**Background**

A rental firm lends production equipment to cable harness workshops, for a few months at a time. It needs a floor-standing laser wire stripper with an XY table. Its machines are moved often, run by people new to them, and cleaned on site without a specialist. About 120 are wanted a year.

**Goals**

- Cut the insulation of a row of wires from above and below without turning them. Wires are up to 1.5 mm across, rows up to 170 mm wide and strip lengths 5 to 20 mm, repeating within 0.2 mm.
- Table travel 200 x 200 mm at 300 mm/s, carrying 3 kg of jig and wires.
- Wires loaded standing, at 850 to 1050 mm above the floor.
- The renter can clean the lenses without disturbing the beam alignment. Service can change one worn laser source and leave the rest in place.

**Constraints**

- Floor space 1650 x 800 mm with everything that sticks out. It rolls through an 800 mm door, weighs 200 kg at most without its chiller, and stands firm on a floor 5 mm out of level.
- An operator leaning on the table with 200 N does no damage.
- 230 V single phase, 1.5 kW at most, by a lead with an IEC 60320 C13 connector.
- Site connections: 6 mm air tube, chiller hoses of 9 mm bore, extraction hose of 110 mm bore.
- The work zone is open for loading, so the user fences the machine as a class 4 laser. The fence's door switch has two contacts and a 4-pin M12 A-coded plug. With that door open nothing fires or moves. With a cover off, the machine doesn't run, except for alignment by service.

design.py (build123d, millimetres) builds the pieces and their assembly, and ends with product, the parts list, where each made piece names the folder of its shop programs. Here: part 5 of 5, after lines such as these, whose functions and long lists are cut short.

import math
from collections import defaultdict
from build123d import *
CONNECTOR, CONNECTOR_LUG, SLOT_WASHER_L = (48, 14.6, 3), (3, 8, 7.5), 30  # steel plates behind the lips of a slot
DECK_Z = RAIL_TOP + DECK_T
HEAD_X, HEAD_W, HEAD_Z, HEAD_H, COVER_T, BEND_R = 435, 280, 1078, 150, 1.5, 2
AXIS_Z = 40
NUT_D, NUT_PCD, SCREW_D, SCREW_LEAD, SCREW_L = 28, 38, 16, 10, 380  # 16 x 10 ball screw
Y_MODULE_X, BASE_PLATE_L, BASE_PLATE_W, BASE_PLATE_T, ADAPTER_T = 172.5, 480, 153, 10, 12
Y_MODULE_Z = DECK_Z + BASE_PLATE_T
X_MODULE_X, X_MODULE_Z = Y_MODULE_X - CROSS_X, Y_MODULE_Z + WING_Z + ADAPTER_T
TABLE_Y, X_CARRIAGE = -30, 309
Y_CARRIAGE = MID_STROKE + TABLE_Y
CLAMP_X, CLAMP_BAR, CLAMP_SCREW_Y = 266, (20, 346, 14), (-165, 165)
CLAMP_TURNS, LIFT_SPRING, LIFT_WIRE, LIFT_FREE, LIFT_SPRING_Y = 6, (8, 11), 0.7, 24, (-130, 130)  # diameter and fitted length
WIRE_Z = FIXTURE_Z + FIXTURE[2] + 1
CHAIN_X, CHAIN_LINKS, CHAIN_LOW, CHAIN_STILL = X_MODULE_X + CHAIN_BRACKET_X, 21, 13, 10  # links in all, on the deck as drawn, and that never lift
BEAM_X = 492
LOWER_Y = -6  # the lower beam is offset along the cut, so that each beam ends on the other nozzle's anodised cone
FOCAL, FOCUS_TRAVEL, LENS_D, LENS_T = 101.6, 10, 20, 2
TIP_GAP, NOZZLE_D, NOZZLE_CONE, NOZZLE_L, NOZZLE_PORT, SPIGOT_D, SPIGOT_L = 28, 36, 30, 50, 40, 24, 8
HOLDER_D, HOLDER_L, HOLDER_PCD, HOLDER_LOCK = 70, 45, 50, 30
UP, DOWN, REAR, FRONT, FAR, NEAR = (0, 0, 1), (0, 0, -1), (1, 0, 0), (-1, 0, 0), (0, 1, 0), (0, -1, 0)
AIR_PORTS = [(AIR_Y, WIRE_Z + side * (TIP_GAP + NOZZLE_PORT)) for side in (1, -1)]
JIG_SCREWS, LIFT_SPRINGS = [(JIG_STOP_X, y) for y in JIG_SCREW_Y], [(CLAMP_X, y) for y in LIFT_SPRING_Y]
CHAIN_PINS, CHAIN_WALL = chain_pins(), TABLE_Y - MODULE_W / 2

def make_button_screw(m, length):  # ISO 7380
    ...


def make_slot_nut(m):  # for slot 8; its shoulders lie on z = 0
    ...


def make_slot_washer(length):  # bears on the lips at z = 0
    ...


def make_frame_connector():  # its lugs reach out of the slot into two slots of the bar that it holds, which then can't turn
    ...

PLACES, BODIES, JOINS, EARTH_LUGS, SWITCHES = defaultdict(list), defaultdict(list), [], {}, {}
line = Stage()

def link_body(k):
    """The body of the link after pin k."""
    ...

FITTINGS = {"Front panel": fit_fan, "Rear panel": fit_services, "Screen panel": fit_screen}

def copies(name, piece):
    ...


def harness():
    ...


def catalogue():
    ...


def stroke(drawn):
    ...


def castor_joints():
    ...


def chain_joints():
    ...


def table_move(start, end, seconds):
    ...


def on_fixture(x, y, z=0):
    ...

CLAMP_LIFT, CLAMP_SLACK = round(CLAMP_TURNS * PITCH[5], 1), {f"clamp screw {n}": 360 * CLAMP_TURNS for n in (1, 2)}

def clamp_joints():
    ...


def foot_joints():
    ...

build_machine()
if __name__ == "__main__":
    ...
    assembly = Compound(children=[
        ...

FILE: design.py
        *copies("Slot nut", make_slot_nut(6)),  # Slot nut
        *copies("Slot nut M4", make_slot_nut(4)),  # Slot nut M4
        *copies("Slot washer", make_slot_washer(SLOT_WASHER_L)),  # Slot washer
        *copies("Frame connector", make_frame_connector()),  # Frame connector
        *copies("Button screw M8x25", make_button_screw(8, 25)),  # Button screw M8x25
    ])

    Y_AXIS, X_AXIS = [Y_MODULE_X, TABLE_Y, Y_MODULE_Z + AXIS_Z], [X_MODULE_X + X_CARRIAGE, TABLE_Y, X_MODULE_Z + AXIS_Z]
    product = {
        "name": "Laser wire stripper with XY table",
        "yearly": 120,
        "pieces": catalogue(),
        "bodies": dict(BODIES),
        "joins": JOINS,
        "joints": [
            {"name": "y", "type": "slide", "on": "frame", "moves": "saddle", "at": Y_AXIS, "axis": FAR, "range": stroke(Y_CARRIAGE)},
            {"name": "x", "type": "slide", "on": "saddle", "moves": "table", "at": X_AXIS, "axis": REAR, "range": stroke(X_CARRIAGE)},
            {"name": "y screw", "type": "hinge", "on": "frame", "moves": "y screw", "at": Y_AXIS, "axis": FAR},
            {"name": "x screw", "type": "hinge", "on": "saddle", "moves": "x screw", "at": X_AXIS, "axis": REAR},
            {"name": "upper focus", "type": "slide", "on": "frame", "moves": "upper lens", "at": [BEAM_X, 0, HEAD_Z - HOLDER_LOCK], "axis": UP,
             "range": [-FOCUS_TRAVEL, FOCUS_TRAVEL], "holds_by": ["Focus lock-1", "Upper lens tube-1"]},
            {"name": "lower focus", "type": "slide", "on": "frame", "moves": "lower lens", "at": [BEAM_X, LOWER_Y, DECK_Z + HOLDER_LOCK], "axis": UP,
             "range": [-FOCUS_TRAVEL, FOCUS_TRAVEL], "holds_by": ["Focus lock-2", "Lower lens tube-1"]},
            *clamp_joints(),
            *chain_joints(),
            *castor_joints(),
            *foot_joints(),
            # Each mirror plate tilts on its three adjusters, and each beam sleeve slides back, for alignment only: they are listed as fixed
            # The fan, the buttons and the isolator move as sold, and are listed as fixed
        ],
        "stops": [
            *[{"joint": joint, "at": end, "between": [f"Carriage-{n}", f"Buffer-{2 * n - 1 + k}"]}
              for n, joint, drawn in ((1, "y", Y_CARRIAGE), (2, "x", X_CARRIAGE)) for k, end in enumerate(stroke(drawn))],
            *[{"joint": f"{side.lower()} focus", "at": end, "between": [f"{side} lens tube-1", f"Focus lock-{n}"]}
              for n, side in ((1, "Upper"), (2, "Lower")) for end in (-FOCUS_TRAVEL, FOCUS_TRAVEL)],
            {"joint": "clamp", "at": 0, "between": ["Clamp bar-1", "Fixture plate-1"]},
            {"joint": "clamp", "at": CLAMP_LIFT, "between": ["Clamp bar-1", "Clamp screw-1"]},
        ],
        "loops": [{"between": [link_body(CHAIN_LINKS - 2), "saddle"], "at": list(CHAIN_PINS[-2][0]), "axis": FRONT}],
        "springs": [{"copy": f"Lift spring-{n}", "from": ["table", on_fixture(*p, -LIFT_SPRING[1])], "to": ["clamp", on_fixture(*p)]} for n, p in enumerate(LIFT_SPRINGS, 1)],
        "couples": [{"follows": f"{joint} screw", "drive": joint, "ratio": -360 / SCREW_LEAD, "between": [f"Ball screw-{n}", f"Ball nut-{n}"], "unit": True}
                    for n, joint in ((1, "y"), (2, "x"))],
        # 0.64 N m rated and 1.9 peak on a lead of 10, at 90%
        "drives": [{"joint": joint, "by": [f"Servo motor-{n}", f"Servo rotor-{n}"], "rated": 360, "peak": 1070, "speed": 300, "brake": False} for n, joint in ((1, "y"), (2, "x"))],
        "tools": [{"on": "Fixture plate-1", "at": on_fixture(CLAMP_X, 0), "payload_kg": 3}],
        "carries": [{"on": ["Fixture plate-1"], "newtons": 30}],
        # 230 V, 10 A: inlet, isolator, breaker, filter and terminal row, by 3 x 1.5 mm2. The breaker guards all that lies behind it.
        # Earth: inlet, stud on the rear panel, earth bar; from the bar to frame, deck, bulkhead, head cover, laser shelf, X module, each panel, drive and laser supply, and the terminal row.
        # 230 V behind two contactors in series, 5.4 A: two servo drives (1.2 A each) and two laser supplies (1.5 A each).
        # 24 V, 6.5 A from the power supply, 1.9 A used: PLC, safety relay, contactor coils, screen, interface board, air valve, fan and sensors.
        # 5 V, 20 mA from the interface board's isolating converter: the fire input and the power input of each laser supply. The PLC's two PWM outputs set the power.
        # 22 kV, 20 mA from each laser supply: a red lead to its tube's anode, and a black one back from the cathode, both ending inside boots.
        # Y and X motor and encoder: one drive each (4.8 A peak, step and direction from the PLC), by a 9 mm cable with 0.75 mm2 cores. X goes through the drag chain.
        # Home and limit sensors: three an axis, to a junction block, and by a 4 mm cable to the drive, which brakes at a limit by itself. The axes are level and have no brakes.
        # The work zone is open, so each drive's torque limit holds the table to 150 N, except while it brakes at a limit.
        # Stop button, key switch and nine panel switches: both channels of the safety relay. Reset button: its reset loop, through the mirror contacts of both contactors.
        # Remote interlock socket: the door switch of the user's fence, in series with the stop button, pins 1 and 2 in one channel and 3 and 4 in the other. The key doesn't bridge it.
        # The relay drops both contactors, both drives' safe torque off inputs and the board's permit, and tells the PLC, which clears its cycle: only start begins a new one.
        # With the key at set-up the panel switches are bridged. Its third pole, closed at run only, has its own lead to a PLC input: while that is low, the PLC gives nothing but single test pulses.
        # Start and laser buttons: PLC inputs.
        # Flow switch, in the water's return: in series with the permit on the interface board, and to a PLC input. Air valve: the board's transistor output. Fan: terminal row.
        "cables": harness(),
        "order": line.steps,  # cables and hoses are laid as their units go in, and are no steps here
        "show": [
            {"move": {**CLAMP_SLACK, "clamp": CLAMP_LIFT}, "seconds": 0.6},
            {"move": dict.fromkeys([*CLAMP_SLACK, "clamp"], 0), "seconds": 0.6},
            *table_move((0, 0), (146, -64), 1),
            *table_move((146, -64), (146, 128), 1.5),
            {"move": {"x": 136}, "seconds": 0.3},
            *table_move((136, 128), (136, -64), 1.5),
            *table_move((136, -64), (0, 0), 1),
        ],
        "spec": {"grams": 150000, "volts": 230, "watts": 1500,
                 "flows": [{"of": "air", "bar": 1, "in": [BEAM_X + NOZZLE_D / 2 + 8, y, z], "out": [BEAM_X, y, WIRE_Z + side * (TIP_GAP + 3)], "bore": 2.5}
                           for (_, z), side, y in zip(AIR_PORTS, (1, -1), (0, LOWER_Y))]},
    }
